Subject: Dancing robot for next year's range

Hello,

We sell children's toys under our own brand and have them made under contract. We need a dancing musical robot for children from three years, about 200,000 a year. It should play tunes, repeat what the child says, slide down into the splits, spin round there, stand up again and flap its arms. On its head turns a lit propeller. The ears, hands and chest light up too.

One dance figure should take no more than 6 seconds and include at least one full turn. In any pose the toy must stay within 250 mm wide, 110 mm deep and 260 mm tall, and weigh no more than 450 g.

It has to use the cell we already buy: 3.7 V, 500 mAh, 14.4 mm across and 52.2 mm long, on a lead with a JST RCY plug. Our 5 V USB charging lead ends in a 3.5 x 1.35 mm barrel plug. At an average draw of 2.5 W we want 0.7 hours of dancing from a charge.

Children will grab an arm or a leg at any moment of the dance, bend it by hand and stop the propeller with a finger. Nothing may break, and the dance should carry on afterwards. The toy must pass EN 71-1 and EN IEC 62115. Please plan for a 110 N press anywhere, including on a foot, and a 90 N pull on anything a child can grip. The cell must be reachable only with a tool, and no loose screw may come off with the door.

Our target is US$7.50 at the factory gate, before packaging. The maker is a toy moulder with hand assembly. Moulds with side actions are dear there, so ask for one only where nothing else works. The line staff can't do fitting or adjustment.

Could you send us a design we can take to tooling?

Regards,
Product manager

The designer's answer:

**Getting down, turning, getting up**

The hard part is the change between standing and spinning. Driven wheels in the feet could do both, but they would need a motor or a shaft in each leg. I put a pedestal under the pelvis instead: a cone with a soft pad, always driven. With the legs closed it hangs in the air. When the legs open, the body comes down on it, the pad grips the floor, and the body turns. No gear has to be shifted.

The hips sit 26 mm from the centre line and 33 mm above the floor in the split. The foot's axle is 45.5 mm from the hip. From the moment the pad leaves the floor, the leg turns a further 45 degrees and raises the toy by 21 mm.

The feet have to slide while they carry the weight. At 450 g the weight is 4.4 N. At lift-off the foot is 39.2 mm out from the hip and the lever inside works at 12.3 mm, so the legs need 4.4 x 39.2 / 12.3 = 14 N. Plain feet with a friction of 0.3, acting 33 mm below the hip, would add a quarter and make it 17.6 N. Rollers avoid that, so each boot gets two acetal rollers of 20 mm on a steel axle.

**One motor or several**

Separate motors for legs, spin and propeller would simplify the gearing. But a small 130 motor takes 1.5 W at its rated load, and two at that load take 3.0 W, over the 2.5 W allowed before any light or sound. The price points the same way. One motor drives everything.

Four moulded gear stages of 10 to 38 teeth, module 0.5 on 12 mm centres, climb down on and beside the centre line. At 9,600 rpm the motor gives:

- propeller, after two stages (14.4 to 1): 665 rpm
- pedestal, after four (208.5 to 1): 46 rpm
- crank, through a crown gear of 40 teeth on a pinion of 10 (834 to 1): 11.5 rpm, or 5.2 s a turn

The pad is on the floor while the crank is within 52 degrees of its lowest point. That is 104 degrees, and four times that is 416 degrees of spin. A crown ratio of 3 would give 312 and miss the full turn.

Lifting at 450 g needs at most 0.064 N m at the crank before friction. I rate the drive at 0.1 N m there after losses, with 0.23 at its peak. Both figures need a bench test.

**When a child holds on**

A crank with 5 mm throw lifts a flat slider by 10 mm. Four slots in the slider take pins on the limbs' levers, so both sides mirror each other.

A slipping clutch on the crank is the obvious protection, but near the crank's dead centres a limb can't turn the crank back, and the child would break the lever. So I split the slider. The eccentric moves a follower, and the follower moves the slider through one coil spring that sits in a window of each. The spring (0.8 mm wire, 7 mm outside, 13 working coils) has a rate of 1.35 N/mm. Fitted 11.5 mm short, it gives from 15.5 N in either direction, just above the 14 N for standing up at 450 g, before friction. At an estimated 340 g it is 10.6 N, which leaves room for friction. Over the whole stroke it reaches 29 N. On a leg's 4 mm pin, loaded 2.1 mm from its root, that makes 29 x 2.1 / 6.3 = 10 MPa. The crank then needs about 0.12 N m before friction, within the peak. Limbs that are forced further meet stops on the shells and the gearbox.

The pedestal has its own clutch, three acetal spring fingers that click over ribs in the cone at about 0.05 N m. The pad can pass about 4.4 N x 12.3 mm x 0.8 = 0.043 N m, so the clutch holds in a normal spin.

The propeller's gear is loose on its shaft. An 11 N spring presses it against an E-clip, and it slips at about 0.003 N m. At the 47 mm blade tip that is 0.06 N on a finger.

At the hip, a hood on the thigh turns about the hip's own centre under a ledge of the shell. The gap there stays under 4 mm.

**Light on things that turn**

The arms swing only 30 degrees, so a pair of wires with slack passes through each shoulder to an LED at the wrist. The propeller turns endlessly. Two bronze wipers feed it, one on a brass sleeve and one on the steel shaft inside, with the plastic hub as insulator.

**Plastics and metal**

At 200,000 a year every plastic piece is injection moulded, and I shape all but one for a mould that opens straight:

- Head and torso are one front and one rear shell in ABS with 2 mm walls. Arms and legs are halves with 1.6 mm walls, parted at the seam.
- Lenses, hands and propeller halves are clear polycarbonate, for light and for knocks.
- Acetal gears run on nylon ones. Slider and follower are acetal. All bearings are plain, and the gearbox is greased.
- The hand alone needs a side action, because it is hollow from the wrist to let the LED in.

Shafts, crank pin and axles are headed from steel wire, which forms their collars without turning. Only the propeller shaft has a groove cut afterwards. Pedestal shaft and axles are toughened. With 110 N on one boot each roller carries 55 N. If that acts midway along the roller, 11.5 mm from the boot's wall, the 2 mm axle sees 55 x 11.5 / 0.785 = 805 MPa. That needs toughening to class 10.9, which yields at 940 MPa and isn't called for in the model yet; class 8.8, at 640 MPa, would bend.

Motor, cell, speaker, switch, sockets, LEDs, washers and screws are bought.

**Twelve leads and a row of screws**

The main board sits in the head, and twelve leads plug into it. The plugs differ in series or number of ways, except those for ears and hands, which are interchangeable. Nobody has to choose.

The gear shafts are laid one by one into the rear gearbox half, and the front half closes over them. The arms are closed round the shoulder yoke, and the legs round their axles. Speaker, switch, wipers and main board go into the rear shell, then arms, gearbox, legs and ears. With all four limbs pushed up against their stops, their pins lie under the slider's slots; slider, follower, spring and retaining plate then drop on. The front shell is plugged in while it lies alongside, and six screws from behind close the toy.

The cell lies behind a door with one screw. Its neck is 1.6 mm and the door's hole 1.9, while the thread is 2.3, so it stays in the door.

**Against the request**

- Width: met, about 227 mm with the arms at their highest. Depth: met, 94 mm over the turning propeller. Height: met, 231 mm standing and 210 mm in the split.
- Mass: met on an estimate of 340 g, to be weighed.
- Dance figure: met at the motor's nominal speed, 5.2 s with 416 degrees of spin. A nearly empty cell slows the motor; below 834 x 10 = 8,340 rpm the figure takes over 6 s, so the board must end the dance before that. A soft carpet may spoil the pad's grip; both to be tested.
- Running time: not shown yet. 1.85 Wh / 2.5 W = 0.74 h is 6% over the need, on nominal capacity. The cell must be measured at 0.68 A; if it falls short, the lights must draw less. There is little in reserve for an ageing cell.
- Cell and charging lead: met. The bay has 53.4 x 14.8 mm for the cell's 52.2 x 14.4, and the RCY and 3.5 x 1.35 mm sockets are in place.
- Tunes and voice: speaker and microphone have their places; sound to be tested.
- Lights: ears, hands and the propeller's dome have LEDs; the chest's still have to be placed on its board.
- Held limbs and propeller: to be tested. The friction clutch may spread from 0.0014 to 0.0046 N m with its grease.
- 110 N press and 90 N pull: to be tested. Of the pieces worked out here, the axle has the thinnest margin. The shoulder is still to be worked out: a pull across the wrist puts 90 N x 51 mm = 4.6 N m on it.
- Door: opens only with a tool and keeps its screw, met. The two standards: to be tested.
- Price: not costed; it must be set against US$7.50 before tooling. One motor, straight-opening moulds and headed shafts serve it; 37 screws work against it.
- No fitting or adjustment: met in the layout, to be proved on the line.

One compromise remains in the gearbox. Both main shafts end in the same rib, which leaves the pedestal shaft about 2 mm of bearing and the propeller shaft 1.6 mm. Wear there needs a life test before release; if the ABS seats wear out, they must get acetal bushes.

design.py (build123d, millimetres) builds the pieces and their assembly, and ends with product, the parts list, where each made piece names the folder of its shop programs. Its other words: bodies: what moves as one, the first standing still; joins: how the copies of a body hold; joints: a tree, each at 0 in the pose drawn; holds_by: the pair that keeps a setting, or hand, or load; loops: pins that close a linkage; couples: gears, screws, belts and cables; followers: pushed along until they touch; springs: their two ends; cables: drawn only; order: each copy with the way it comes from, and how far; show: about six seconds of the product at work; along: threaded on before the wire is fixed; beside: lies by the product; window: a spring in windows of both bodies; bends: pressed aside as the other moves; yearly: how many are made in a year; spec: the ratings, loads, sizes and flows of such a product; drives: what moves each axis. Part 1 of 3:

FILE: design.py
"""Dancing toy robot with a lit propeller, in the split. The back is toward -y. One motor turns propeller, pedestal and crank."""

import math
from functools import cache

from build123d import *


REAR, FRONT = -1, 1
BOTH = (-1, 1)
DRAFT, PIN_DRAFT, SHUT_LEAN = 0.7, 0.6, 4  # the last where the mould's halves shut on each other
CORNER_R, ROOT_R = 0.8, 0.6  # inside corners of gearbox and battery bay; roots of ears and ribs
WALL, LIMB_WALL = 2.0, 1.6
LINE_W, LINE_DEPTH = 1.0, 0.5  # moulded panel lines
SEAM_STEP, SEAM_LAP = 0.95, 1.2  # lapped seam
FAR = 45  # beyond every skin, front and back
STANDING = (Align.CENTER, Align.CENTER, Align.MIN)

# Tapping screws: 2.6 for the shells, 2.3 for all else
SHELL_SCREW, SHELL_PILOT, SHELL_CLEAR, SHELL_WELL, SHELL_POST = 2.6, 2.05, 2.9, 5.4, 5.2
SCREW, PILOT, CLEAR, WELL, POST = 2.3, 1.8, 2.6, 4.9, 4.6
WELL_WALL, WELL_FLOOR = 1.3, 1.6

# Head: a barrel about x
HEAD_Z, HEAD_R, HEAD_HALF, HEAD_END_R, HEAD_FULL = 144.5, 39.5, 57, 20, 0.38
HEAD_SCREWS = [(s * x, z) for x, z in ((29, 173.5), (41.5, 121.5)) for s in BOTH]
EAR_TIP, EAR_R, EAR_STEP, EAR_CUP_R, EAR_TIP_R, EAR_WALL = 67.5, 18.5, 59.5, 17.2, 15, 1.5
EAR_FLANGE, EAR_FLANGE_T, EAR_LED = 52.5, 1.5, 57.2
EAR_KEY_R, EAR_KEY_W, EAR_KEY_L = (17.1, 19.6), 3, 2.2
VISOR = [(0, 131.5), (20, 134.5), (42.5, 139), (42.5, 151.5), (31, 164.5), (26, 160.5), (13, 162.5), (0, 163)]
VISOR_PEGS, VISOR_PAD = [(s * 46, HEAD_Z) for s in BOTH], 20.5
BROW = [(0, 170), (14, 169), (27.5, 166.5), (38, 172)]
CROWN_LINE, CROWN_LINE_WALL = [(0, 179), (11, 178.5), (21.5, 177), (23, 179.5)], 55  # its upper wall's angle over level
CHEEK = [(19.5, 133), (25, 113.5)]
CHIN = [(0, 114.5), (12, 115), (23, 117)]
SPEAKER_HOLES, SPEAKER_HOLE = [(0, 1), (7, 6), (13.2, 12)], 2.2  # radius and count of each ring
SPEAKER_D, SPEAKER_SEAT, SPEAKER_DEPTH, SPEAKER_FOAM = 32, -32, 7.6, 2
BAR_Y, BAR_T, BAR_SCREWS = SPEAKER_SEAT + SPEAKER_DEPTH + 0.7 * SPEAKER_FOAM, 3.2, [(-21, 150), (21, 145)]
MIC_AT, MIC_D, MIC_Y, MIC_HOLE = (0, 123.5), 7, (25.2, 28.4), 1.4  # behind a pinhole in the mouth
JACK_AT, JACK_RECESS, JACK_HOLE = (-27, 138), (8, 9.4), 5.2
JACK_BODY, JACK_SEAT, JACK_NOSE = (9.6, 11), -30.2, -31.5
SWITCH_AT, SWITCH_WINDOW, SWITCH_TRAVEL = (0, 116.5), (9, 7), 3.5
SWITCH_Y, SWITCH_PITCH, SWITCH_PLATE = -17.5, 15, 0.5
CLIP_AT, CLIP_Y, CLIP_SLOT = (22, 121), 17, (1.5, 4)  # grips the leads of the front shell

# Neck and torso: corners of the profile, each as half width, its height, half depth, its height, fullness
NECK = [(27, 101, 18.5, 101, 0), (29.5, 108, 21, 108, 0.8), (26.5, 116, 18, 116, 0)]
TORSO = [(9, 22.8, 7, 23.2, 0), (23, 24, 18, 24.8, 0.67), (34, 30.5, 27, 31, 0.67), (41, 37.5, 31, 37.5, 0.67), (45, 42, 33, 41, 1),
         (45.5, 48, 33.8, 48, 0.67),
         (46, 72, 35, 72, 0.67), (41.5, 90, 34, 90, 0.67), (36.5, 99, 32.5, 99.5, 0.67), (35, 107.2, 31, 106.2, 0.9),
         (24, 107.5, 16, 106.9, 0)]
FULLNESS = {REAR: 0.9, FRONT: 0.72}
CHEST = [(0, 61.5), (22, 62.5), (32, 75), (22, 95), (0, 95.5)]
CHEST_PEGS, CHEST_PAD = [(s * 31.5, 84) for s in BOTH], 20.5
RIB_LINES, WAIST_LINE = [[(33, z), (43.2, z)] for z in (73.5, 76.5)], [(0, 41), (20, 41.3), (38, 42.3)]
BELLY_LINE, BACK_LINES = [(23.5, 41.5), (23.5, 62)], [[(21.6, 36), (32.8, 38.8), (40.5, 40.7)], [(32.8, 38.8), (32.8, 46.2)]]
LENS_GAP, LENS_FLANGE, LENS_FLANGE_T, STAKE, STAKE_HEAD = 0.15, 2.2, 1.4, 2.4, (4.2, 0.9)
BUTTON_AT, BUTTON_D, BUTTON_TOP = (-9.5, 51.5), 12, 36  # on the belly
BUTTON_STOP, BUTTON_GAP, TACT_H, TACT_TRAVEL = 30.4, 0.4, 5, 0.3
BUTTON_TRAVEL = round(BUTTON_GAP + TACT_TRAVEL, 1)

# Battery door and bay
DOOR_HALF, DOOR_Z, DOOR_GAP = 32.5, (47, 100.5), 0.25
TONGUE_X, TONGUE_Z = (8.5, 20.5), 33.5
DOOR_SCREW, LATCH_X, LATCH_Z, LATCH_W = (14, 42), -14.5, (35, 42), 8
DOOR_LINES = [[(0, 83), (21, 83), (24.5, 99.5)], [(0, 61), (18.5, 61), (22.5, 48)]]
DOOR_TABS, DOOR_TAB_W, DOOR_TAB_Y, DOOR_SEAT, BARB_Y, BARB, LATCH_T = (-19.5, 19.5), 6, -26.5, -27.5, -21.1, 0.8, 1.1
LATCH_ROOT, LATCH_TIP = -31.3, BARB_Y + 3
DOOR_SCREW_L, DOOR_THREAD, DOOR_NECK, DOOR_HOLE = 12, 5, 1.6, 1.9  # the necked screw stays in the door
BAY_W, BAY_Z, BAY_FLOOR, BAY_WALL, BAY_RIB = 53.4, (48.5, 91.5), -15.6, 1.6, 1.2
BAY_WIRE, BAY_SLOT = (21, 87.8), (6.6, 5.2)  # passes a JST PH plug
RCY_SOCKET, RCY_PLUG, RCY_DEPTH = (15, 6.6, 4.2), (13.5, 5.5, 3), 8  # JST RCY, wire to wire
CELL_D, CELL_L, CELL_Z = 14.4, 52.2, 70  # 14500 cell with its protection
CELL_RIB = CELL_D / 2 + 0.8
RCY_AT = (0, BAY_FLOOR - RCY_SOCKET[1] / 2, CELL_Z + CELL_RIB + (BAY_RIB + RCY_SOCKET[2]) / 2 + 0.08)

# Limbs: outlines along (x) and across (z) the limb; each corner as its place at the seam, its place at the crown, fullness
SHOULDER, ARM_TILT, BALL_R = (41, 98), 29, 11
UPPER_ARM = [(5, 14, 11, 6.5, 1), (19, 14.5, 19, 7, 0.67), (33, 13, 29, 6, 1), (31.5, -7, 28.5, 0, 1), (21, -9, 21, -0.5, 0.67),
             (13, -7, 14, -0.5, 1)], 10.5
FOREARM = [(33.5, 13, 37, 6, 1), (43, 13, 43, 6, 0.67), (52, 11.5, 48.5, 5.5, 1), (50.5, -6, 48, 0, 1), (41, -8, 41, -0.5, 0.67),
           (31, -8.5, 35.5, -0.5, 1)], 9.5
ARM_CORE = [(3, 5.5, 6, 3, 1), (20, 11.5, 20, 5, 0.67), (45, 10.5, 42, 5, 1), (45, -5.5, 42, 1, 1), (20, -6, 20, 0.5, 0.67), (3, -4, 6, 0, 1)], 7.5
WRIST, WRIST_R, WRIST_HALF = (51, 3), 6.5, 5.5
HAND_PIN, HAND_PIN_D, HAND_PIN_Y, HAND_LED = -4.5, 3.6, 7.7, -11.5  # from the wrist
ARM_PEGS, PEG_D, PEG_L = [(26, 8.5), (26, -2.5), (40, 8.8), (40, -2.8)], 2, 2.8
# Hand, from the wrist as it hangs: x, z, slope, half thickness, half width
PALM = [(-7, 3.9, 29, 6.3, 5.3), (-3.5, 1.9, 29, 6.4, 5.4), (-1, 0.55, 29, 6.4, 5.4), (1, -0.55, 29, 6.5, 5.5), (4, -2.2, 29, 6.7, 5.7),
        (6.5, -2.5, 29, 8, 7.8), (12, -4, 29, 6.8, 7.8),
        (16, -5.2, 15, 5.6, 7.8), (18.4, -7.3, 0, 3, 7), (18.4, -7.5, 0, 0.6, 3)]
PALM_END, PALM_CORE = -6.2, [(-6.5, 3, 0, 5.7, 3.9), (0, 0.9, 0, 3.5, 3), (10, -0.5, 0, 2, 2.2), (10, -1.3, 0, 0.8, 1)]
FINGER = [(12, -3, 25, 2.6, 1.7), (18, -4, 35, 4.2, 2.2), (19.6, -8.5, 72, 4.4, 2.2), (19.3, -13.5, 85, 3.8, 2.1), (19.1, -16.5, 88, 3.4, 2),
          (19, -18.2, 90, 2.4, 1.4), (19, -18.2, 90, 0.3, 0.2)]
FINGER_PITCH = 5.2
PALM_CUPS = [(2.5, 15.2, -4.3, 10.4), (11.2, 15.2, -1.6, 9)]  # hollows under the palm: x from and to, z, width
THUMB = [(5.4, -3.8, 90, 5.3, 2.25), (5.4, -7.5, 90, 5, 2.2), (6.4, -10.5, 90, 3.9, 2.15), (6.9, -12.5, 90, 3.2, 2.1), (7.3, -14.2, 90, 2.6, 2.05),
         (7.6, -15.4, 90, 1.8, 1.3), (7.6, -15.4, 90, 0.3, 0.2)]

HIP, LEG_TILT = (26, 33), 35
THIGH = [(-6.5, -6.5, -3.5, -3, 0.6), (7, -5.5, 7, -1.5, 0.67), (28, -3.5, 24, 2, 1), (23, 19, 19, 13, 1), (10, 19, 10, 13, 0.67),
         (-1.5, 19, 2, 13, 0.8), (-6.5, 6, -3.5, 4, 0.67)], 11.5
KNEE = [(12.5, -6, 15, 1.5, 1), (23.5, -5.5, 20.5, 2, 1), (22.5, 8, 19.5, 8, 0.67), (19, 20.5, 17.5, 13, 1), (9.5, 20.5, 12.5, 13, 1),
        (10.5, 8, 13, 7.5, 0.67)], 13
SHIN = [(22.5, -4.5, 27, 4, 1), (34, -6, 34, 3, 0.67), (46, -1.5, 42, 5, 0.8), (46, 32, 41, 22, 0.8), (29, 30.5, 30, 21, 0.67),
        (14.5, 24, 23, 18, 1), (19.5, 10, 24.5, 11, 0.67)], 24.5
FOOT = [(37, -3, 43.5, 3, 0.9), (56, -4, 51, 2.5, 0.6), (56, 20, 52, 20, 0.67), (56, 46, 50, 39.5, 0.85), (36, 45.5, 43.5, 38.5, 0.75),
        (27.5, 27, 42, 24, 0.67)], 27
KNEE_SCREW, ANKLE, ANKLE_D, ANKLE_Y, ANKLE_RING = (16, 8), (36.5, 17.5), 16, 28, 10.5
HEEL_OPENING = [(34.6, -10), (60, -10), (60, 15), (49, 15), (34.6, 2.4)]
ROLLER_AT, ROLLER_R, ROLLER_W = (45.3, 3.7), 10, 22.2  # proud of the heel, so that it carries through the whole stride
AXLE_D, AXLE_L, AXLE_COLLAR, ROLLER_WEB = 2, 50, 3.6, 0.8
GATE_WELL_AT, GATE_WELL_R, GATE_WELL_DEPTH = 4.5, 1.5, 0.3  # in a roller's web
HIP_OPEN, HIP_OPEN_X, HIP_OPEN_Z = 13.5, 21.8, 46  # its top edge stops a leg that is forced out
HOOD_R, HOOD_HALF, HOOD_ARC = 17.4, 10.8, (60, 125)  # turns about the hip under the ledge, so that the way in stays under 4 wide
HIP_LEDGE = [(39.3, 48.3), (44, 46.9), (44, 48.4), (39.3, 49.7)]
HIP_BOSS, HIP_HUB, HIP_FACE, RUN, END_PLAY = 8, 11.4, 11.8, 0.15, 0.2

# Pedestal and propeller: radius, height
CONE = [(19.5, 2), (19.2, 8), (14, 17), (8.5, 22.2)]
PAD_R, PAD_LIP, CONE_WALL, BAND_R, BAND_H = 19, 3, 1.8, 19.35, 3.4
# Pedestal clutch: it slips at about 0.05 N m, a little over what the pad grips on a floor
CLUTCH_Z, CLUTCH_HUB, CLUTCH_ARM, CLUTCH_FINGERS = (3.2, 12), 6, 2.2, 3
FINGER_R, FINGER_T, FINGER_W, NOSE_R, NOSE_Z = 8.9, 1, 3.6, 9.9, (14, 15.5, 16.5)
CONE_RIBS, CONE_RIB_R, CONE_RIB_T, COLLAR_D, COLLAR_T = 15, 9.3, 1.1, 5, 1
PROP_Z, PROP_TOP, DOME_R, STEM_D, STEM_Z = 191, 210, 12.7, 9, 180.5
BLADE, BLADE_W, BLADE_UP, BLADE_DOWN, PROP_BELLY, PROP_WALL = 47, 14, 3.6, 2.3, 5, 1.2
HUB_W, HUB_Z, HUB_STEM_Z, HUB_PEGS, DOME_LED_Z = 9.5, (192, 199.5), 186, [(s * 3.4, s * 3.4) for s in BOTH], 197
BLADE_PEGS, WELD_RIDGE = [(s * 28, 0) for s in BOTH], (0.5, 0.3)
HUB_FLOOR, CONTACT_W, CONTACT_T, CONTACT_HOLE, CONTACT_SLIT, CONTACT_TONGUE = 1.6, 6, 0.2, 1.7, (0.5, 4.4), 1.5
SLEEVE_D, SLEEVE_WALL, SLEEVE_Z = 5, 0.5, (171.6, 191.6)
STEADY_W, STEADY_Z = 12, (172.2, 174.2)
WIPER_AT, WIPER_ARM, WIPER_W, WIPER_T, WIPER_SET, WIPER_PEG = (14, 173), 4, 2.4, 0.2, 0.45, 4

# Gear train: four stages of 10 to 38, then 10 to 40 at right angles in a coarser module
MODULE, PINION, WHEEL, CROWN_MODULE, CROWN, SHIFT, BACKLASH = 0.5, 10, 38, 0.6, 40, 0.35, 0.05
CENTRES = MODULE * (PINION + WHEEL) / 2
FACE, SPIN_FACE, PINION_FACE, LONG_FACE, THRUST = 2, 2.8, 7.8, 10, 0.3
PIN_D, PIN_L, PROP_SHAFT_D, SPIN_SHAFT_D, SPIN_END_D, GLUE = 2, 16, 2.5, 3, 2.5, 0.06
PRESS = 0.03  # on the plain wire; where a shaft is pressed in it has a knurl, 0.2 larger, that is not drawn
MOTOR_X, MOTOR_Z, MOTOR_D, MOTOR_FLAT, MOTOR_L, MOTOR_PINION_Z = 2 * CENTRES, 78, 20, 15, 25, (80, 83.8)  # 130 motor
MOTOR_TAG_Y, MOTOR_TAG_Z, MOTOR_TAG_L, MOTOR_WINDOW = 4.5, 55.5, 2, (7.5, 53.4, 58.5)
FIRST_Z, THIRD_Z, PROP_GEAR_Z, SPIN_GEAR_Z = 71.2, 63.9, (73.7, 76.7, 79), (60.5, 64.4, 67.6)
LAY_H = LONG_FACE + FACE + 2 * THRUST
SPIN_SHAFT_Z, PROP_SHAFT_Z, WASHER = (4, 70.5), (71.1, 195.2), (2.7, 6, 0.5)
# Propeller's friction clutch: a spring under the shaft's collar presses the loose gear on an E-clip. It slips at about 0.003 N m
SLIP_HUB, SLIP_SEAT, SLIP_COLLAR_D, SLIP_COLLAR_Z = 8, 78.2, 3.6, (83.2, 83.9)
SLIP_WASHER, E_CLIP, E_CLIP_GAP = (2.2, 5, 0.3), (1.5, 4, 0.4), 1.28  # ISO 7089 M2 and DIN 6799 1.5: bore, outside, thickness
SLIP_SPRING_D, SLIP_WIRE, SLIP_COILS, SLIP_FREE, SLIP_SPRING_Z = 3.3, 0.5, 5, 6.6, (SLIP_SEAT + SLIP_WASHER[2], SLIP_COLLAR_Z[0])
E_CLIP_GROOVE = (PROP_GEAR_Z[0] - E_CLIP[2], PROP_GEAR_Z[0] + 0.05)
JOURNAL_RIB = (SPIN_GEAR_Z[2] + WASHER[2] + 0.05, E_CLIP_GROOVE[0] - END_PLAY)
BOX_X, BOX_Z, BOX_Y, BOX_WALL, BOX_TOP, BOX_FOOT, BOX_BOWL, BOWL_WALL = (-24.5, 33.3), (51.2, 86.6), 12.6, 1.6, 2.5, 27, 31.6, 1.3
BOX_SCREWS, BOX_PEGS = [(-27.5, 78), (36.3, 72), (-6.3, 31), (6.3, 31)], [(-27.5, 72.5), (36.3, 66.5)]
BOX_EAR, BOX_MOUNTS = 3.2, [(9, 56), (-17, 81)]

# Crank, follower and slider
CRANK_Z, THROW, CRANK_TURN, ECCENTRIC_D, LEAD_IN = 50, 5, 52, 16, 0.5
SPLINE_CORE, SPLINE_D, SPLINE_KEY = 5.2, 7.4, 1.8
CROWN_R, CROWN_Y, JOURNAL_D, JOURNAL_Y, CROWN_PLAY = (11.8, 13.7), (2.65, 3.87, 5.2), 10.4, 9.4, 0.1  # tips, roots, back
SHANK_D, FLANGE_D, ECCENTRIC_Y, CRANK_PIN_D, CRANK_PIN_END, CRANK_HEAD = 7.8, 9.6, 16.4, 3, 21.6, (5.5, 0.7)
SLIDER_Y, FOLLOWER_Y, SLIDER_HALF, OVERTRAVEL = (13, 16), (16.1, 18.85), 16, 0.8
# The follower drives the slider through one spring in a window of each. It gives either way from 15.5 N, and takes the whole stroke with 29 N
SPRING_D, SPRING_WIRE, SPRING_COILS, SPRING_FREE, SPRING_Y, SPRING_Z = 7, 0.8, 13, 35.5, 16.25, (61, 85)
LEVER_PIN, LEVER_W, LEVER_Y, LEG_PIN_Y, ARM_PIN_Y = 4, 4.5, 12.4, 15.8, 18.5
LEG_LEVER, LEG_LEVER_RISE, ARM_LEVER, ARM_LEVER_RISE = 12.5, 10, 19.3, -17  # length, and angle over level
GUIDES, GUIDE_D, PLATE_Y, PLATE_T = [(s * 18.8, z) for z in (55.5, 82.8) for s in BOTH], 5.2, 19, 1.4
PLATE_PEGS, PLATE_PEG_D, ARM_STOP = [(s * 18.8, 69) for s in BOTH], 3, (21, 24, 87.7)
LEG_STOP = [(13, 47.3), (19.3, 47.3), (22.1, 43), (23.3, 43.8), (22.1, 53.6), (13, 53.6)]
YOKE_Y, YOKE_Z, YOKE_NECK, YOKE_SEAT, YOKE_POSTS = (-4.6, -0.2), (92, 101), 6.4, -1.8, [(s * 10, 96) for s in BOTH]
EYE_D, EYE_Y, ARM_POST, ARM_COLLAR = 9.6, 2.8, 6, 8

# Boards
MAIN_AT, MAIN_SIZE, MAIN_Y, BOARD_T = (0, 143.5), (66, 38), -12, 1.6
MAIN_SCREWS = [(s * 29, z) for z in (128.5, 158.5) for s in BOTH]
SOCKETS = {"left hand": (-22.6, 129.5), "chest": (-14.3, 129.5), "switch": (-6.2, 129.5), "cell": (6.2, 129.5), "motor": (14, 129.5),
           "right hand": (22, 129.5),
           "left ear": (-22, 157.5), "charge": (-14, 157.5), "propeller": (-6.2, 157.5), "speaker": (6.2, 157.5), "microphone": (14, 157.5),
           "right ear": (22, 157.5)}
# Series and ways of each plug. No lead fits another's socket, but for the ears' and hands', which have one pin-out; spare ways stay empty
PLUGS = {"cell": ("PH", 2), "chest": ("PH", 3), "motor": ("XH", 2), "charge": ("ZH", 3), "propeller": ("ZH", 4),
         "speaker": ("PicoBlade", 2), "switch": ("PicoBlade", 3), "microphone": ("PicoBlade", 4),
         **{name: ("ZH", 2) for name in ("left ear", "right ear", "left hand", "right hand")}}
PLUG_PITCH, TURNED_SOCKET = {"XH": 2.5, "PH": 2, "ZH": 1.5, "PicoBlade": 1.25}, "propeller"
CHEST_PADS, CHEST_PITCH, STRIP_PADS = (-8, 79), 2.5, {"shaft": (0, 6.6), "cathode": (-3, 6.4), "anode": (3, 6.4)}
CHEST_BOARD_AT, CHEST_BOARD_SIZE, CHEST_BOARD_Y, CHEST_SCREWS = (-8, 64), (34, 36), 23, [(-21, 49.5), (5, 53)]
STRIP_L, STRIP_W, STRIP_HUB, STRIP_T, STRIP_HOLES = 84, 6, 17, 0.8, (1.8, 1.5, SLEEVE_D + 0.1)

# The charging lead lies on the floor beside the toy
LEAD_PLUG, LEAD_USB = (-112, -30), (-118, 40)

ECCENTRIC_AT = (THROW * math.sin(math.radians(CRANK_TURN)), CRANK_Z - THROW * math.cos(math.radians(CRANK_TURN)))
SLIDER_DOWN, SLIDER_UP = CRANK_Z - THROW - ECCENTRIC_AT[1], CRANK_Z + THROW - ECCENTRIC_AT[1]


def turned(point, angle, about=(0, 0)):
    """A point of a limb as it lies with the limb tilted down by angle."""
    c, s = math.cos(math.radians(angle)), math.sin(math.radians(angle))
    return about[0] + point[0] * c + point[1] * s, about[1] - point[0] * s + point[1] * c


def both_ways(half):
    """The whole of a symmetric outline or line from its right half."""
    return [(-x, z) for x, z in half[::-1] if x] + list(half)


def box(x0, x1, z0, z1):
    return [(x0, z0), (x1, z0), (x1, z1), (x0, z1)]


def box_at(at, w, h):
    return box(at[0] - w / 2, at[0] + w / 2, at[1] - h / 2, at[1] + h / 2)


def inset(points, by, closed=True):
    """An outline with each side moved inward; an open line moves to its left."""
    sides = [Vector(*b) - Vector(*a) for a, b in zip(points, points[1:] + points[:1] * closed)]
    normals = [Vector(-s.Y, s.X).normalized() for s in sides]
    if closed and sum(a[0] * b[1] - a[1] * b[0] for a, b in zip(points, points[1:] + points[:1])) < 0:
        by = -by
    pairs = zip(normals[-1:] + normals, normals) if closed else zip(normals[:1] + normals, normals + normals[-1:])
    moved = [Vector(*p) + (m + n) * (by / (1 + m.dot(n))) for p, (m, n) in zip(points, pairs)]
    return [(p.X, p.Y) for p in moved]


def prism(points, y0, y1, draft=DRAFT, radius=0):
    """An outline in x and z drawn from y0 to y1. It narrows on the way, or widens if the draft is negative."""
    if draft < 0:
        grow = abs(y1 - y0) * math.tan(math.radians(-draft))
        return prism(inset(points, -grow), y1, y0, -draft, radius and radius + grow)
    face, way = Face(Wire.make_polygon([(x, y0, z) for x, z in points])), Vector(0, y1 - y0, 0)
    face = face.fillet_2d(radius, face.vertices()) if radius else face
    face = face if face.normal_at().dot(way) > 0 else -Face(face.outer_wire())
    return Solid.extrude_taper(face, way, draft) if draft else Solid.extrude(face, way)


def rod(at, y0, y1, d, draft=0.0):
    """A pin or hole along y, of diameter d at y0, with draft as for prism."""
    length, plane = abs(y1 - y0), Plane((at[0], y0, at[1]), x_dir=(1, 0, 0), z_dir=(0, y1 - y0, 0))
    return Solid.make_cone(d / 2, d / 2 - length * math.tan(math.radians(draft)), length, plane) if draft else Solid.make_cylinder(d / 2, length,
        plane)


def pilot(at, y0, y1, d=PILOT):
    """A cored hole for a tapping screw, which enters at y0."""
    return rod(at, y0, y1, d + 0.06, PIN_DRAFT)


def peg(at):
    """Stands behind the seam and locates a rear half."""
    r = PEG_D / 2
    return turned_body([(0, 0), (r, 0), (r, PEG_L - 0.6), (r - 0.25, PEG_L), (0, PEG_L)], Axis((at[0], 0, at[1]), (0, -1, 0)))


def peg_hole(at):
    """In a rear half, with room for the glue and for the scatter of both mouldings."""
    return rod(at, 1, -PEG_L - 1.2, PEG_D + 0.2)


def upright(x, z0, z1, d):
    """A pin or seat along z, in the plane of the seam."""
    return Solid.make_cylinder(d / 2, z1 - z0, Plane((x, 0, z0), x_dir=(1, 0, 0)))


def turned_body(profile, axis=Axis.Z):
    """A body of revolution from corners given as radius and place along the axis."""
    across = Plane(axis.position, z_dir=axis.direction).x_dir
    return Solid.revolve(Face(Wire.make_polygon([axis.position + across * r + axis.direction * h for r, h in profile])), 360, axis)


def pointed_pin(at, y0, y1, d, lead=LEAD_IN):
    """A drafted pin along +y, of diameter d at y0, with a cone at its end."""
    r, length = d / 2, y1 - y0
    end = r - (length - lead) * math.tan(math.radians(PIN_DRAFT))
    return turned_body([(0, 0), (r, 0), (end, length - lead), (end - lead, length), (0, length)], Axis((at[0], y0, at[1]), (0, 1, 0)))


def floor_edges(solid, side):
    """Round the face that lies furthest toward that side."""
    return solid.faces().filter_by(Plane.XZ).sort_by(Axis.Y)[-1 if side == FRONT else 0].edges()


def mix(a, b, share):
    return tuple(p + (q - p) * share for p, q in zip(a, b))


def corner(start, tip, end, fullness):
    """The poles of a curve that rounds the corner at tip: fullness 0.55 is a circle's, 1 nearly square."""
    return [start, mix(start, tip, fullness), mix(end, tip, fullness), end]


def sculpted(rings, closed=True):
    """A smooth solid over rings of cubic curves; it passes through every third ring. Open rings are shut by a flat face."""
    curve = lambda poles: Edge.make_bezier(*poles)
    bands = [rings[k:k + 4] for k in range(0, len(rings) - 1, 3)]
    faces = [Face.make_bezier_surface([ring[i] for ring in band]) for band in bands for i in range(len(rings[0]))]
    chords = [[] if closed else [Edge.make_line(ring[-1][-1], ring[0][0])] for ring in (rings[0], rings[-1])]
    faces += [Face(Wire([*map(curve, ring), *chord])) for ring, chord in zip((rings[0], rings[-1]), chords)]
    if not closed:
        faces.append(Face(Wire([*(curve([ring[i][i] for ring in band]) for band in bands for i in (0, -1)), *chords[0], *chords[1]])))
    return Solid(Shell(faces)).fix()


def cushion(form, side, wall=0.0, fullness=0.8, place=lambda u, v, h: (u, h, v)):
    """One half of a limb's segment, rising from its seam to its crown. With wall: the room inside, which runs past the seam."""
    corners, depth = form[0], form[1] - wall
    seam = inset([c[:2] for c in corners], wall)
    crown = [mix(s, c[2:4], max(1, 0.4 / math.dist(s, c[2:4]))) for s, c in zip(seam, corners)]
    lean = inset(seam, fullness * depth * math.tan(math.radians(2)))
    rings = []
    for outline, h in ((seam, -0.5 * bool(wall)), (lean, fullness * depth), ([mix(c, s, fullness) for s, c in zip(lean, crown)], depth),
                       (crown, depth)):
        p = [place(u, v, side * h) for u, v in outline]
        rings.append([corner(mix(p[i - 1], p[i], 0.5), p[i], mix(p[i], p[(i + 1) % len(p)], 0.5), c[4]) for i, c in enumerate(corners)])
    return sculpted(rings)


def barrel(profile, side, wall, fullness):
    """One half of an upright body from the corners of its profile; wall as for cushion."""
    wide, deep = (inset([c[k:k + 2] for c in profile], wall, closed=False) for k in (0, 2))
    p = [(*a, *b) for a, b in zip(wide, deep)]
    ends = [p[0], *(mix(a, b, 0.5) for a, b in zip(p[1:-2], p[2:-1])), p[-1]]
    rows = [p[0]] + [row for i, c in enumerate(profile[1:-1]) for row in corner(ends[i], p[i + 1], ends[i + 1], c[4])[1:]]
    rings = []
    for a, z_side, b, z_back in rows:
        quarter = [(a, -0.5 * bool(wall)), (a - fullness * b * math.tan(math.radians(1.5)), fullness * b), (fullness * a, b), (0, b)]
        right = [(x, side * y, z_side + (z_back - z_side) * y / b) for x, y in quarter]
        rings.append([right, [(-x, y, z) for x, y, z in right[::-1]]])
    return sculpted(rings, closed=False)


def digit(stations, y=0.0):
    """A palm or finger of oval section."""
    rings = []
    for x, z, slope, thick, wide in stations:
        spot = lambda up, out: (turned((0, up * thick), slope, (x, z))[0], y + out * wide, turned((0, up * thick), slope, (x, z))[1])
        ways = [(1, 0), (0, 1), (-1, 0), (0, -1)]
        rings.append([corner(spot(*a), spot(a[0] + b[0], a[1] + b[1]), spot(*b), 0.55) for a, b in zip(ways, ways[1:] + ways[:1])])
    return sculpted(rings)


def panel_lines(lines, under, side):
    """Grooves along these lines, down to the body under."""
    first, *others = [prism(inset(line, LINE_W / 2, False) + inset(line, -LINE_W / 2, False)[::-1], side * 2, side * FAR, 0) for line in lines]
    return [s for strip in first.fuse(*others).solids() for s in strip.cut(under).solids()]


def both_sides(lines):
    return [[(s * x, z) for x, z in line] for line in lines for s in BOTH]


def head_line(wall=0.0):
    """The head's profile from ear to ear, as x and radius."""
    middle, end = HEAD_R - wall, HEAD_END_R - 1.27 * wall
    top = middle + (middle - end) / 3
    return Edge.make_bezier((HEAD_HALF, end), (HEAD_FULL * HEAD_HALF, top), (-HEAD_FULL * HEAD_HALF, top), (-HEAD_HALF, end))


def head_radius(x, wall=WALL):
    return head_line(wall).intersect(Axis((x, 0, 0), (0, 1, 0)))[0].Y


def head_depth(at, wall=WALL):
    """How far the head's inner face lies from the seam at a point."""
    return math.sqrt(head_radius(at[0], wall) ** 2 - (at[1] - HEAD_Z) ** 2)


def head_lines(side):
    """Brow and crown line. On the steep crown the groove's upper wall stands square to the skin, and so leaves no feather edge."""
    slope = math.tan(math.radians(CROWN_LINE_WALL))
    edge = [(x, z - slope * head_depth((x, z), 0)) for x, z in inset(both_ways(CROWN_LINE[:-1]), LINE_W / 4, False)]
    over = Wire.make_polygon([(x, 0, z) for x, z in [*edge, (edge[-1][0], PROP_Z), (edge[0][0], PROP_Z)]])
    lip = Solid.extrude(Face(over), (0, side * FAR, slope * FAR))
    under = head(side, LINE_DEPTH)
    return panel_lines([both_ways(BROW)], under, side) + [groove.cut(lip) for groove in panel_lines([both_ways(CROWN_LINE)], under, side)]


@cache
def head(side, wall=0.0):
    line, tip = Plane.XZ.location * Pos(0, HEAD_Z) * head_line(wall), HEAD_HALF + 4 - wall
    rim = [line @ 1, (-tip, 0, HEAD_Z), (tip, 0, HEAD_Z), line @ 0]
    outline = Face(Wire([line, *(Edge.make_line(a, b) for a, b in zip(rim, rim[1:]))]))
    axis, past = Axis((0, 0, HEAD_Z), (-side, 0, 0)), 3 * bool(wall)
    return Solid.revolve(outline.rotate(axis, -past), 180 + 2 * past, axis)


@cache
def torso(side, wall=0.0):
    return barrel(TORSO, side, wall, FULLNESS[side])


@cache
def body_skin(side, wall=0.0):
    return torso(side, wall).fuse(barrel(NECK, side, wall, 0.65), head(side, wall))


def ball(side, wall=0.0):
    return Solid.make_sphere(BALL_R - wall, Plane((0, 0, 0), x_dir=(0, 0, 1), z_dir=(0, side, 0)), angle1=-4 * bool(wall))


@cache
def arm_skin(side, wall=0.0):
    return ball(side, wall).fuse(*(cushion(form, side, wall) for form in (ARM_CORE, UPPER_ARM, FOREARM)))


def hood(side, wall=0.0):
    """A sector about the hip, on top of the thigh."""
    wedge = inset([(0, 0), *(turned((2 * HOOD_R, 0), -angle) for angle in HOOD_ARC)], wall)
    y0, y1 = -0.5 * side * bool(wall), side * (HOOD_HALF - wall)
    return rod((0, 0), y0, y1, 2 * (HOOD_R - wall), 1).intersect(prism(wedge, y0, y1 + side, 1))[0]


@cache
def leg_skin(side, wall=0.0):
    ankle = rod(ANKLE, side * (ANKLE_Y - wall), side * 9, ANKLE_D - 2 * wall, -8)
    return cushion(THIGH, side, wall, 0.9).fuse(cushion(KNEE, side, wall), cushion(SHIN, side, wall), cushion(FOOT, side, wall, 0.9), ankle,
                                                hood(side, wall))


@cache
def propeller_skin(way, wall=0.0):
    """Upper (way 1) or lower half, from the seam."""
    flat = lambda u, v, h: (u, v, h)
    paddle = lambda corners: [(sx * u, sy * v, sx * cu, sy * cv, k) for sx, sy, step in ((1, 1, 1), (-1, 1, -1), (-1, -1, 1), (1, -1, -1))
                              for u, v, cu, cv, k in corners[::step]]
    half = BLADE_W / 2
    blade = paddle([(BLADE, half, BLADE - 3, half - 4, 0.75), (BLADE - 14, half + 0.4, BLADE - 14, half - 3.5, 0.67),
                    (DOME_R, half - 1.4, DOME_R, half - 4.5, 0.67)])
    root = paddle([(21, 5.2, 8, 1.5, 0.6)] if way > 0 else [(43, 5.2, 9, 1.5, 0.6)])
    height = (PROP_TOP - PROP_Z if way > 0 else PROP_BELLY + 0.3) - wall
    r, h0 = DOME_R - wall, -0.5 * bool(wall)
    bend = (height - r * 0.95) if way > 0 else 1
    poles = corner((r - 0.03 * (bend - h0), 0, way * bend), (r - 0.03 * (height - h0), 0, way * height), (1 if way > 0 else 5, 0, way * height), 0.55)
    rim = [poles[-1], (0, 0, way * height), (0, 0, way * h0), (r, 0, way * h0), poles[0]]
    dome = Solid.revolve(Face(Wire([Edge.make_bezier(*poles), *(Edge.make_line(a, b) for a, b in zip(rim, rim[1:]))])).rotate(Axis.Z, 90), 360,
                         Axis.Z)
    return dome.fuse(cushion((blade, BLADE_UP if way > 0 else BLADE_DOWN), way, wall, 0.7, flat),
                     cushion((root, PROP_BELLY + 2.5 * (way > 0)), way, wall * (1 if way > 0 else 1.4), 0.25, flat))


def seam_band(side, outer, inner, y0, y1):
    """A strip along the shells' seam, between two depths under the skin."""
    sheet = Plane.XZ.location * Pos(0, HEAD_Z) * Face.make_rect(400, 400)
    band = sheet.intersect(body_skin(side, outer))[0].cut(body_skin(side, inner))
    return Solid.extrude(Pos(0, y0, 0) * band.faces()[0], (0, y1 - y0, 0))


def ear_ribs():
    """They back the ears' flanges, and are notched at the seam for their keys."""
    notches = prism(box_at((0, HEAD_Z), 2 * HEAD_HALF, 2 * EAR_KEY_R[1] + 2.2), -EAR_KEY_W / 2 - RUN, EAR_KEY_W / 2 + RUN, 0)
    return [turned_body([(17.5, EAR_FLANGE - 1.6), (17.5, EAR_FLANGE - 0.5), (27, EAR_FLANGE + 0.4), (27, EAR_FLANGE - 2.5)],
                        Axis((0, 0, HEAD_Z), (s, 0, 0))).cut(notches) for s in BOTH]


def hip_ledges(side):
    return [prism(outline, 0, side * FAR, -PIN_DRAFT) for outline in both_sides([HIP_LEDGE])]


def lead_clips():
    (x, z), (slot, depth) = CLIP_AT, CLIP_SLOT
    return [prism(box_at((s * x, z), slot + 4.5, 1.2), CLIP_Y, FAR, -PIN_DRAFT).cut(prism(box_at((s * x, z), slot, 4), CLIP_Y + depth, 0, -1))
            for s in BOTH]


def steady(side):
    """Half of a seat round the propeller's sleeve, which takes a knock on the blades off the thin shaft."""
    return prism(box(-STEADY_W / 2, STEADY_W / 2, *STEADY_Z), 0, side * FAR,
                 -PIN_DRAFT).cut(upright(0, STEADY_Z[0] - 1, STEADY_Z[1] + 1, SLEEVE_D + 2 * RUN))


def seam_openings(side):
    """Where ears, arms, legs, propeller and pedestal pass between the shells."""
    ears = [Solid.make_cylinder(EAR_R + RUN, 12, Plane((s * (EAR_FLANGE + 1), 0, HEAD_Z), x_dir=(0, -side, 0), z_dir=(s, 0, 0))) for s in BOTH]
    sockets = [Solid.make_sphere(BALL_R + 0.3, Plane((s * SHOULDER[0], 0, SHOULDER[1]), x_dir=(0, -side, 0), z_dir=(s, 0, 0))) for s in BOTH]
    hips = [prism(box(s * HIP_OPEN_X, s * 52, 16, HIP_OPEN_Z), side * HIP_OPEN, -side * 2, -3, 2) for s in BOTH]
    return [*ears, *sockets, *hips, upright(0, STEM_Z - 2, PROP_Z - 4, STEM_D + 2 * RUN), upright(0, 18, BOX_FOOT, SPIN_SHAFT_D + 1)]


def door_outline():
    (x0, x1), (z0, z1) = TONGUE_X, DOOR_Z
    half = [(x0, z0), (x0, TONGUE_Z), (x1, TONGUE_Z), (x1, z0), (DOOR_HALF, z0), (DOOR_HALF, z1)]
    return both_ways(half)


def door_pockets():
    """Room for the door's top corners as it swings."""
    return [box(s * 28, s * (DOOR_HALF - 0.1), BAY_Z[1] - 3, DOOR_Z[1] - 0.1) for s in BOTH]


def bay_outline():
    return box(-BAY_W / 2, BAY_W / 2, *BAY_Z)


def dished(pocket, radius):
    """A pocket in the back, rounded all round its floor."""
    return pocket.fillet(radius, floor_edges(pocket, FRONT))


def bay():
    """Two ribs cradle the cell, and a third, with lips, holds its connector. The roots are round, but for those beside the connector."""
    end, low = RCY_SOCKET[0] / 2 + 0.2, CELL_Z + CELL_RIB
    top = 2 * RCY_AT[2] - low - BAY_RIB / 2
    holder = both_ways([(end, top), (end, top - 0.5), (end + BAY_RIB, top - 0.5), (end + BAY_RIB, top + BAY_RIB)])
    ribs = [prism(outline, BAY_FLOOR - 9, BAY_FLOOR + BAY_WALL, -DRAFT)
            for outline in (*(box_at((0, CELL_Z + s * CELL_RIB), BAY_W - 18, BAY_RIB) for s in BOTH), holder)]
    room = dished(prism(bay_outline(), BAY_FLOOR, -FAR, -DRAFT, 1), CORNER_R).cut(*ribs)
    roots = [e for e in floor_edges(room, FRONT) if 2 * end < e.length < BAY_W - 10 and abs(e.center().X) < 1 and not low < e.center().Z < top]
    return room.fillet(ROOT_R, roots)


def latch_hole():
    return box(LATCH_X - LATCH_W / 2 - 0.3, LATCH_X + LATCH_W / 2 + 0.3, LATCH_Z[1] - LATCH_T - 1.5, LATCH_Z[1] + 0.1)


def latch_window():
    """Over the door's latch, so that the mould reaches its barb."""
    return prism(box(LATCH_X - LATCH_W / 2, LATCH_X + LATCH_W / 2, LATCH_Z[1] - 0.1, LATCH_Z[1] + 2), BARB_Y - 0.1, -FAR, -DRAFT)


def latch_taper(z0, z1, end):
    """The latch narrows from its root, as does the blade of the mould that lies on it."""
    return prism(box(LATCH_X - LATCH_W / 2 + 0.3, LATCH_X + LATCH_W / 2 - 0.3, z0, z1), LATCH_ROOT, end, SHUT_LEAN)


def door_counterbore(grow=0.0):
    """Takes the thread of the door's screw as it is undone."""
    return rod(DOOR_SCREW, DOOR_SEAT + DOOR_THREAD + 0.2, -FAR, CLEAR + 2 * grow, -PIN_DRAFT)


def wiper_places():
    """Screw, peg and back face of the wiper on the sleeve, then of that on the shaft."""
    x, z = WIPER_AT
    return [((s * x, z), (s * x, z - s * WIPER_PEG), WIPER_SET - WIPER_T - d / 2) for s, d in ((1, SLEEVE_D), (-1, PROP_SHAFT_D))]


def hips():
    return [(s * HIP[0], HIP[1]) for s in BOTH]


def switch_screws():
    return [(SWITCH_AT[0] + s * SWITCH_PITCH / 2, SWITCH_AT[1]) for s in BOTH]


def rear_wells(grow=0.0):
    """Wells for the screws that close the shells."""
    return [rod(at, grow - WELL_FLOOR, -FAR, SHELL_WELL + 2 * grow, -PIN_DRAFT) for at in HEAD_SCREWS + hips()]


def make_rear_shell():
    floor, door_boss = BAY_FLOOR + BAY_WALL, DOOR_SEAT - WELL_FLOOR + DOOR_SCREW_L + 1
    head_posts = [(at, MAIN_Y) for at in MAIN_SCREWS] + [(at, BAR_Y) for at in BAR_SCREWS]
    head_posts += [(at, SWITCH_Y) for at in switch_screws()] + [(at, y) for at, _, y in wiper_places()]
    with BuildPart() as room:
        add(body_skin(REAR, WALL))
        # Ledge under the door, battery bay, seats for the door's screw and latch
        add(prism(inset(door_outline(), -BAY_WALL), -14, -FAR, -DRAFT, 0.5).cut(Pos(0, 0, 1.5) * torso(REAR, 2 * WALL)), mode=Mode.SUBTRACT)
        add([dished(prism(inset(bay_outline(), -BAY_WALL), floor, -FAR, -DRAFT, 2.6), BAY_WALL + CORNER_R),
             *(prism(inset(outline, -BAY_WALL), floor, -FAR, -DRAFT, 2) for outline in door_pockets())], mode=Mode.SUBTRACT)
        add([rod(DOOR_SCREW, DOOR_SEAT + BAY_WALL, -FAR, 10.6, -DRAFT), rod(DOOR_SCREW, door_boss, -FAR, SHELL_POST, -PIN_DRAFT),
             prism(inset(latch_hole(), -1.3), BARB_Y - 0.1, -FAR, -DRAFT, 1)], mode=Mode.SUBTRACT)
        # Screw bosses, and rings that locate the gearbox
        add([rod(at, 0, -FAR, SHELL_WELL + 2 * WELL_WALL, -PIN_DRAFT) for at in HEAD_SCREWS]
            + [rod(at, -HIP_OPEN + 1, -FAR, HIP_BOSS + 0.1, -PIN_DRAFT) for at in hips()], mode=Mode.SUBTRACT)
        add([rod(at, y, -FAR, POST, -PIN_DRAFT) for at, y in head_posts + [(at, YOKE_Y[0] + 0.8) for at in YOKE_POSTS]], mode=Mode.SUBTRACT)
        add([prism(box(x - POST / 2, x + POST / 2, BAY_Z[1] - 1.2, z), floor, -FAR, -DRAFT) for x, z in YOKE_POSTS], mode=Mode.SUBTRACT)
        # Webs and ribs that back the yoke when an arm is twisted or bent forward
        add([prism(box(x - 0.7, x + 0.7, YOKE_Z[0] + 0.2, YOKE_Z[1] - 0.2), YOKE_Y[0], -FAR, -PIN_DRAFT) for x, _ in YOKE_POSTS], mode=Mode.SUBTRACT)
        add([prism(box(s * 26.7, s * 28.3, SHOULDER[1] - 2, SHOULDER[1] + 2), YOKE_Y[0] - 0.1, floor - 0.5, -DRAFT) for s in BOTH],
            mode=Mode.SUBTRACT)
        add([rod(at, floor + 1, floor - 0.5, POST + 2.6).cut(rod(at, floor + 2, floor, POST + 0.2)) for at in BOX_MOUNTS], mode=Mode.SUBTRACT)
        for at, pin, y in wiper_places():
            add([prism(box_at(mix(at, pin, 0.75), 1.5, WIPER_PEG), y, -FAR, -PIN_DRAFT), rod(pin, y + 0.9, y - 0.5, 1.2)], mode=Mode.SUBTRACT)
        # Speaker seat, pocket for the charging socket, ribs behind the ears, ledges over the hips, steady for the propeller
        seat = SPEAKER_D / 2
        add(turned_body([(seat + 0.15, SPEAKER_SEAT), (seat + 0.15, SPEAKER_SEAT + 2), (seat + 1.5, SPEAKER_SEAT + 2), (seat + 1.7, -FAR),
                         (seat - 1.4, -FAR), (seat - 1.2, SPEAKER_SEAT)], Axis((0, 0, HEAD_Z), (0, 1, 0))), mode=Mode.SUBTRACT)
        add(prism(inset(box_at(JACK_AT, *JACK_BODY), -1.5), BAR_Y - 3, -FAR, -DRAFT, 1.2), mode=Mode.SUBTRACT)
        add([*ear_ribs(), *hip_ledges(REAR), steady(REAR)], mode=Mode.SUBTRACT)
    with BuildPart() as shell:
        add(body_skin(REAR))
        add(room.part, mode=Mode.SUBTRACT)
        add(seam_band(REAR, SEAM_STEP, WALL + 0.4, 1, -SEAM_LAP - 0.15), mode=Mode.SUBTRACT)
        add(seam_openings(REAR), mode=Mode.SUBTRACT)
        add([rod(at, 0, -HIP_OPEN - 0.5, HIP_BOSS, -PIN_DRAFT) for at in hips()])
        # Door recess and battery bay
        add(prism(door_outline(), -12, -FAR, -DRAFT, 1.2).cut(torso(REAR, WALL + 0.1)), mode=Mode.SUBTRACT)
        add([bay(), *(dished(prism(outline, BAY_FLOOR, -FAR, -PIN_DRAFT, 1.2), CORNER_R) for outline in door_pockets())], mode=Mode.SUBTRACT)
        slots = [box(x - DOOR_TAB_W / 2 - 0.4, x + DOOR_TAB_W / 2 + 0.4, DOOR_Z[1] - 6, DOOR_Z[1] + 2.4) for x in DOOR_TABS]
        add([prism(slot, -18, -FAR).intersect(torso(REAR, WALL - 0.1))[0] for slot in slots], mode=Mode.SUBTRACT)
        add([rod(DOOR_SCREW, DOOR_SEAT, -FAR, 8, -DRAFT), door_counterbore(), pilot(DOOR_SCREW, door_boss + 0.5, DOOR_SEAT),
             prism(latch_hole(), BARB_Y, -FAR), prism(box_at(BAY_WIRE, *BAY_SLOT), floor + 1, BAY_FLOOR - 1, 0, 1)], mode=Mode.SUBTRACT)
        # Screw holes
        add(rear_wells() + [rod(at, 1, -WELL_FLOOR - 1, SHELL_CLEAR) for at in HEAD_SCREWS + hips()]
            + [rod(at, floor + 0.5, BAY_FLOOR - 1, CLEAR) for at in BOX_MOUNTS], mode=Mode.SUBTRACT)
        add([pilot(at, y + 1, max(-head_depth(at) + 1, y - 16) if y != SWITCH_Y else y - 6.1) for at, y in head_posts], mode=Mode.SUBTRACT)
        add([pilot(at, YOKE_SEAT, -11) for at in YOKE_POSTS] + [rod(at, -12.6, -FAR, 2.2, -PIN_DRAFT) for at in YOKE_POSTS], mode=Mode.SUBTRACT)
        # Speaker holes, charging socket, switch window, panel lines
        holes = [turned((0, r), 360 * k / count, (0, HEAD_Z)) for r, count in SPEAKER_HOLES for k in range(count)]
        add([rod(at, SPEAKER_SEAT, -FAR, SPEAKER_HOLE) for at in holes], mode=Mode.SUBTRACT)
        add([prism(inset(box_at(JACK_AT, *JACK_BODY), -0.1), JACK_SEAT, BAR_Y, -DRAFT),
             prism(box_at(JACK_AT, *JACK_RECESS), JACK_NOSE, -FAR, -2, 0.8), rod(JACK_AT, JACK_SEAT + 1, -FAR, JACK_HOLE),
             prism(box_at(SWITCH_AT, *SWITCH_WINDOW), SWITCH_Y - 0.5, -FAR, radius=0.6)], mode=Mode.SUBTRACT)
        add(head_lines(REAR), mode=Mode.SUBTRACT)
        add(panel_lines(both_sides(BACK_LINES), torso(REAR, LINE_DEPTH), REAR), mode=Mode.SUBTRACT)
    return shell.part

def make_front_shell(staked=True):
    pegs = [(at, VISOR_PAD) for at in VISOR_PEGS] + [(at, CHEST_PAD) for at in CHEST_PEGS]
    collars = [(s * (HIP[0] + 0.5), HIP[1]) for s in BOTH]  # set outward, to clear the slider
    upset = (STAKE_HEAD[0] / STAKE) ** 2 * STAKE_HEAD[1]
    with BuildPart() as room:
        add(body_skin(FRONT, WALL))
        add([rod(at, 0, FAR, SHELL_POST, -PIN_DRAFT) for at in HEAD_SCREWS] + [rod(at, HIP_FACE + 1, FAR, 6.2, -PIN_DRAFT) for at in collars],
            mode=Mode.SUBTRACT)
        add([rod(at, CHEST_BOARD_Y + BOARD_T, FAR, POST, -PIN_DRAFT) for at in CHEST_SCREWS], mode=Mode.SUBTRACT)
        add([rod(BUTTON_AT, BUTTON_STOP, FAR, BUTTON_D + 3, -DRAFT), rod(MIC_AT, MIC_Y[0], FAR, MIC_D + 2.6, -DRAFT), *ear_ribs(), steady(FRONT)],
            mode=Mode.SUBTRACT)
        add([*hip_ledges(FRONT), *lead_clips()], mode=Mode.SUBTRACT)
        # Ribs that stop the lever of an arm that is bent backward
        add([prism(box(s * 28.8, s * 30.2, 89.5, 102), LEVER_Y + 0.4, FAR, -DRAFT) for s in BOTH], mode=Mode.SUBTRACT)
        # Pegs that are staked over the lenses
        add([rod(at, y, FAR, STAKE, -PIN_DRAFT) for at, y in pegs], mode=Mode.SUBTRACT)
        add([rod(at, y, y - STAKE_HEAD[1], STAKE_HEAD[0]) if staked else rod(at, y, y - upset, STAKE, PIN_DRAFT) for at, y in pegs],
            mode=Mode.SUBTRACT)
    with BuildPart() as shell:
        add(body_skin(FRONT))
        add(rod(BUTTON_AT, BUTTON_TOP - 1.4, BUTTON_STOP + 2, BUTTON_D + 2.4, -3))
        add(room.part, mode=Mode.SUBTRACT)
        add(seam_band(FRONT, SEAM_STEP + 0.1, WALL - 0.05, 0, -SEAM_LAP))
        add(seam_openings(FRONT), mode=Mode.SUBTRACT)
        add([rod(at, 0, HIP_FACE, SHELL_POST, -PIN_DRAFT) for at in hips()] + [rod(at, HIP_FACE, HIP_OPEN + 0.5, 6.6) for at in collars])
        add([pilot(at, -1, head_depth(at) - 1, SHELL_PILOT) for at in HEAD_SCREWS] + [pilot(at, -1, 17, SHELL_PILOT) for at in hips()],
            mode=Mode.SUBTRACT)
        add([pilot(at, CHEST_BOARD_Y, CHEST_BOARD_Y + 6.6) for at in CHEST_SCREWS], mode=Mode.SUBTRACT)
        # Seat and sound way of the microphone
        add([rod(MIC_AT, MIC_Y[1], MIC_Y[0] - 1, MIC_D + GLUE, -DRAFT), rod(MIC_AT, MIC_Y[1] + 2, MIC_Y[0], MIC_D - 2.5, -DRAFT),
             rod(MIC_AT, MIC_Y[0], FAR, MIC_HOLE)], mode=Mode.SUBTRACT)
        # Windows, button hole, panel lines
        add([prism(both_ways(outline), 18, FAR, radius=1) for outline in (VISOR, CHEST)]
            + [rod(BUTTON_AT, BUTTON_STOP - 1, FAR, BUTTON_D + 0.3, PIN_DRAFT)], mode=Mode.SUBTRACT)
        add(head_lines(FRONT) + panel_lines([both_ways(CHIN), *both_sides([CHEEK])], head(FRONT, LINE_DEPTH), FRONT), mode=Mode.SUBTRACT)
        add(panel_lines([both_ways(WAIST_LINE), *both_sides([*RIB_LINES, BELLY_LINE])], torso(FRONT, LINE_DEPTH), FRONT), mode=Mode.SUBTRACT)
    return shell.part


def make_door():
    with BuildPart() as door:
        with BuildPart(mode=Mode.PRIVATE) as room:
            add(torso(REAR, WALL))
            add(rod(DOOR_SCREW, DOOR_SEAT, -FAR, WELL + 2 * WELL_WALL, -DRAFT), mode=Mode.SUBTRACT)
        add(prism(inset(door_outline(), DOOR_GAP), -12, -FAR, -DRAFT, 1.2))
        add(torso(REAR), mode=Mode.INTERSECT)
        add(room.part, mode=Mode.SUBTRACT)
        # Tabs that hook under the shell
        for x in DOOR_TABS:
            add(prism(box(x - DOOR_TAB_W / 2, x + DOOR_TAB_W / 2, DOOR_Z[1] - 3, DOOR_Z[1] - 0.15), DOOR_TAB_Y, -FAR,
                      -DRAFT).intersect(torso(REAR, WALL / 2)))
            add(prism(box(x - DOOR_TAB_W / 2 + 0.2, x + DOOR_TAB_W / 2 - 0.2, DOOR_Z[1] - 2, DOOR_Z[1] + 1.6), DOOR_TAB_Y, -FAR,
                      0).intersect(torso(REAR, WALL + 0.15)))
        # Latch: a hook under a window; it goes in over 28 degrees, and a fingernail in the window pulls it out over 45
        with BuildSketch(Plane.YZ.offset(LATCH_X)):
            z = LATCH_Z[1]
            Polygon((LATCH_ROOT, z - LATCH_T - 0.3), (LATCH_TIP, z - LATCH_T), (LATCH_TIP, z - 0.2), (BARB_Y + 1.1, z + BARB),
                    (BARB_Y + BARB - 0.1, z + BARB), (BARB_Y - 0.1, z), (LATCH_ROOT, z), align=None)
        add(extrude(amount=LATCH_W / 2, both=True, mode=Mode.PRIVATE) & latch_taper(z - 4, z + 4, LATCH_TIP + 1))
        add([latch_window(), rod(DOOR_SCREW, DOOR_SEAT - WELL_FLOOR, -FAR, WELL, -DRAFT), rod(DOOR_SCREW, DOOR_SEAT + 1, -FAR, DOOR_HOLE)],
            mode=Mode.SUBTRACT)
        # Panel lines; the tongue is sunk round the latch's finger pad
        add(panel_lines(map(both_ways, DOOR_LINES), torso(REAR, LINE_DEPTH), REAR), mode=Mode.SUBTRACT)
        pad = prism(box(LATCH_X - LATCH_W / 2 + 0.2, LATCH_X + LATCH_W / 2 - 0.2, LATCH_Z[0], LATCH_Z[1] + 1), 0, -FAR - 1, 0, 0.6)
        tongue = prism(box(-TONGUE_X[1] - 0.5, 0.5 - TONGUE_X[0], TONGUE_Z - 1, DOOR_Z[0] - 1), -2, -FAR, 0)
        add(tongue.cut(pad).cut(torso(REAR, LINE_DEPTH)), mode=Mode.SUBTRACT)
    return door.part


def lens(skin, outline, pegs, pad):
    """A pane flush with the skin, with a flange and two lugs behind the wall."""
    outline, back = both_ways(outline), WALL + 0.1 + LENS_FLANGE_T
    with BuildPart() as flange:
        add([prism(inset(outline, -LENS_FLANGE), 10, FAR, radius=1.2)])
        add(prism(inset(outline, LENS_GAP + 1.6), 10, FAR, radius=0.6), mode=Mode.SUBTRACT)
        add(skin(FRONT, back), mode=Mode.SUBTRACT)
        add([rod(at, pad, FAR, STAKE + 3, PIN_DRAFT) for at in pegs])
        add(skin(FRONT, WALL + 0.1), mode=Mode.INTERSECT)
    with BuildPart() as pane:
        add(prism(inset(outline, LENS_GAP), 18, FAR, radius=1))
        add(skin(FRONT), mode=Mode.INTERSECT)
        add(skin(FRONT, WALL + 0.4), mode=Mode.SUBTRACT)
        add(flange.part)
        add([rod(at, pad - 1, FAR, STAKE + 0.1, -PIN_DRAFT) for at in pegs], mode=Mode.SUBTRACT)
    return pane.part


def make_visor():
    return lens(head, VISOR, VISOR_PEGS, VISOR_PAD)


def make_chest_lens():
    return lens(torso, CHEST, CHEST_PEGS, CHEST_PAD)


def make_ear():
    """About z, at its distances from the head's middle; a tube in the cup holds the LED, and two keys keep it from turning."""
    x0, x1, inner = EAR_FLANGE, EAR_FLANGE + EAR_FLANGE_T, EAR_TIP - EAR_WALL
    rim = head_radius(x1) - 0.2
    with BuildPart() as ear:
        with BuildSketch(Plane.XZ) as wall:
            Polygon((0, EAR_TIP), (EAR_TIP_R, EAR_TIP), (EAR_CUP_R, EAR_STEP), (EAR_R - 0.15, EAR_STEP), (EAR_R, x1), (rim, x1), (rim + 0.6, x0),
                    (EAR_R - EAR_WALL, x0),
                    (EAR_R - EAR_WALL - 0.1, EAR_STEP - EAR_WALL), (EAR_CUP_R - 1.2, EAR_STEP - EAR_WALL), (EAR_TIP_R - 1.2, inner), (3.8, inner),
                    (3.7, EAR_LED + 1), (2.62, EAR_LED + 1), (2.53, inner), (0, inner), align=None)
            fillet([v for v in wall.vertices() if abs(v.X - EAR_TIP_R) < 0.01], 2.5)
            fillet([v for v in wall.vertices() if abs(v.X - EAR_TIP_R + 1.2) < 0.01], 1)
        revolve(axis=Axis.Z)
        with BuildSketch(Plane.XY.offset(x0)):
            with PolarLocations(sum(EAR_KEY_R) / 2, 2):
                Rectangle(EAR_KEY_R[1] - EAR_KEY_R[0], EAR_KEY_W)
        extrude(amount=-EAR_KEY_L, taper=2)
    return ear.part


def make_button():
    """About z, at its distances from the seam."""
    r, stem = BUTTON_D / 2, CHEST_BOARD_Y + BOARD_T + TACT_H + BUTTON_GAP
    with BuildPart() as button:
        with BuildSketch(Plane.XZ):
            with BuildLine():
                ThreePointArc((0, BUTTON_TOP), (r / 2, BUTTON_TOP - 0.2), (r - 0.1, BUTTON_TOP - 0.9))
                Polyline((r - 0.1, BUTTON_TOP - 0.9), (r, BUTTON_STOP), (r + 1.3, BUTTON_STOP), (r + 1.3, BUTTON_STOP - 1.2),
                         (r - 1.3, BUTTON_STOP - 1.2), (r - 1.4, BUTTON_TOP - 2), (1.2, BUTTON_TOP - 1.5), (1.1, stem), (0, stem), (0, BUTTON_TOP))
            make_face()
        revolve(axis=Axis.Z)
    return button.part


def lever_pin(length, rise, tilt):
    """Where a limb's lever ends, in the limb's own frame."""
    return turned((-length, 0), rise - tilt)


def lever(root, length, rise, tilt, top):
    """A blade from the corners of its root in the front half of a limb, with the pin that runs in the slider."""
    tip, half = -length - LEVER_W / 2, LEVER_W / 2
    blade = [turned(p, rise - tilt) for p in ((tip, -half), *root, (tip, half))]
    pin = lever_pin(length, rise, tilt)
    return [prism(blade, 0, LEVER_Y, radius=1.6), pointed_pin(pin, LEVER_Y - 1, top, LEVER_PIN + 0.05, 0.7)]


def along_lever(points):
    return [turned(p, ARM_LEVER_RISE - ARM_TILT) for p in points]


def lever_pocket(grow=0.0):
    """Cores out the root of an arm's lever."""
    return prism(inset(along_lever([(-15.3, -1.3), (-10.2, -3.2), (-10.9, 0.7), (-15.3, 0.7)]), -grow), -grow, LEVER_Y - 2.4 + grow, radius=0.8)


def arm_openings(side):
    """The wrist; and in the rear half the slot in the ball for yoke and wires."""
    plane = Plane((WRIST[0] - 2.8, 0, WRIST[1]), x_dir=(0, 0, 1), z_dir=(1, 0, 0))
    wrist = Solid.extrude(Face(Wire.make_ellipse(WRIST_R + RUN, WRIST_HALF + RUN, plane)), (6, 0, 0))
    slot = [turned((r, 0), -angle - ARM_TILT) for r, angle in ((5.5, 144), (14, 152), (14, 195), (14, 234), (5.5, 242))]
    return [wrist] + ([prism(slot, -6.8, 1, -3)] if side == REAR else [])


def arm_well(grow=0.0):
    return rod((0, 0), YOKE_Y[0] - END_PLAY - WELL_FLOOR + grow, -FAR, WELL + 2 * grow, -PIN_DRAFT)
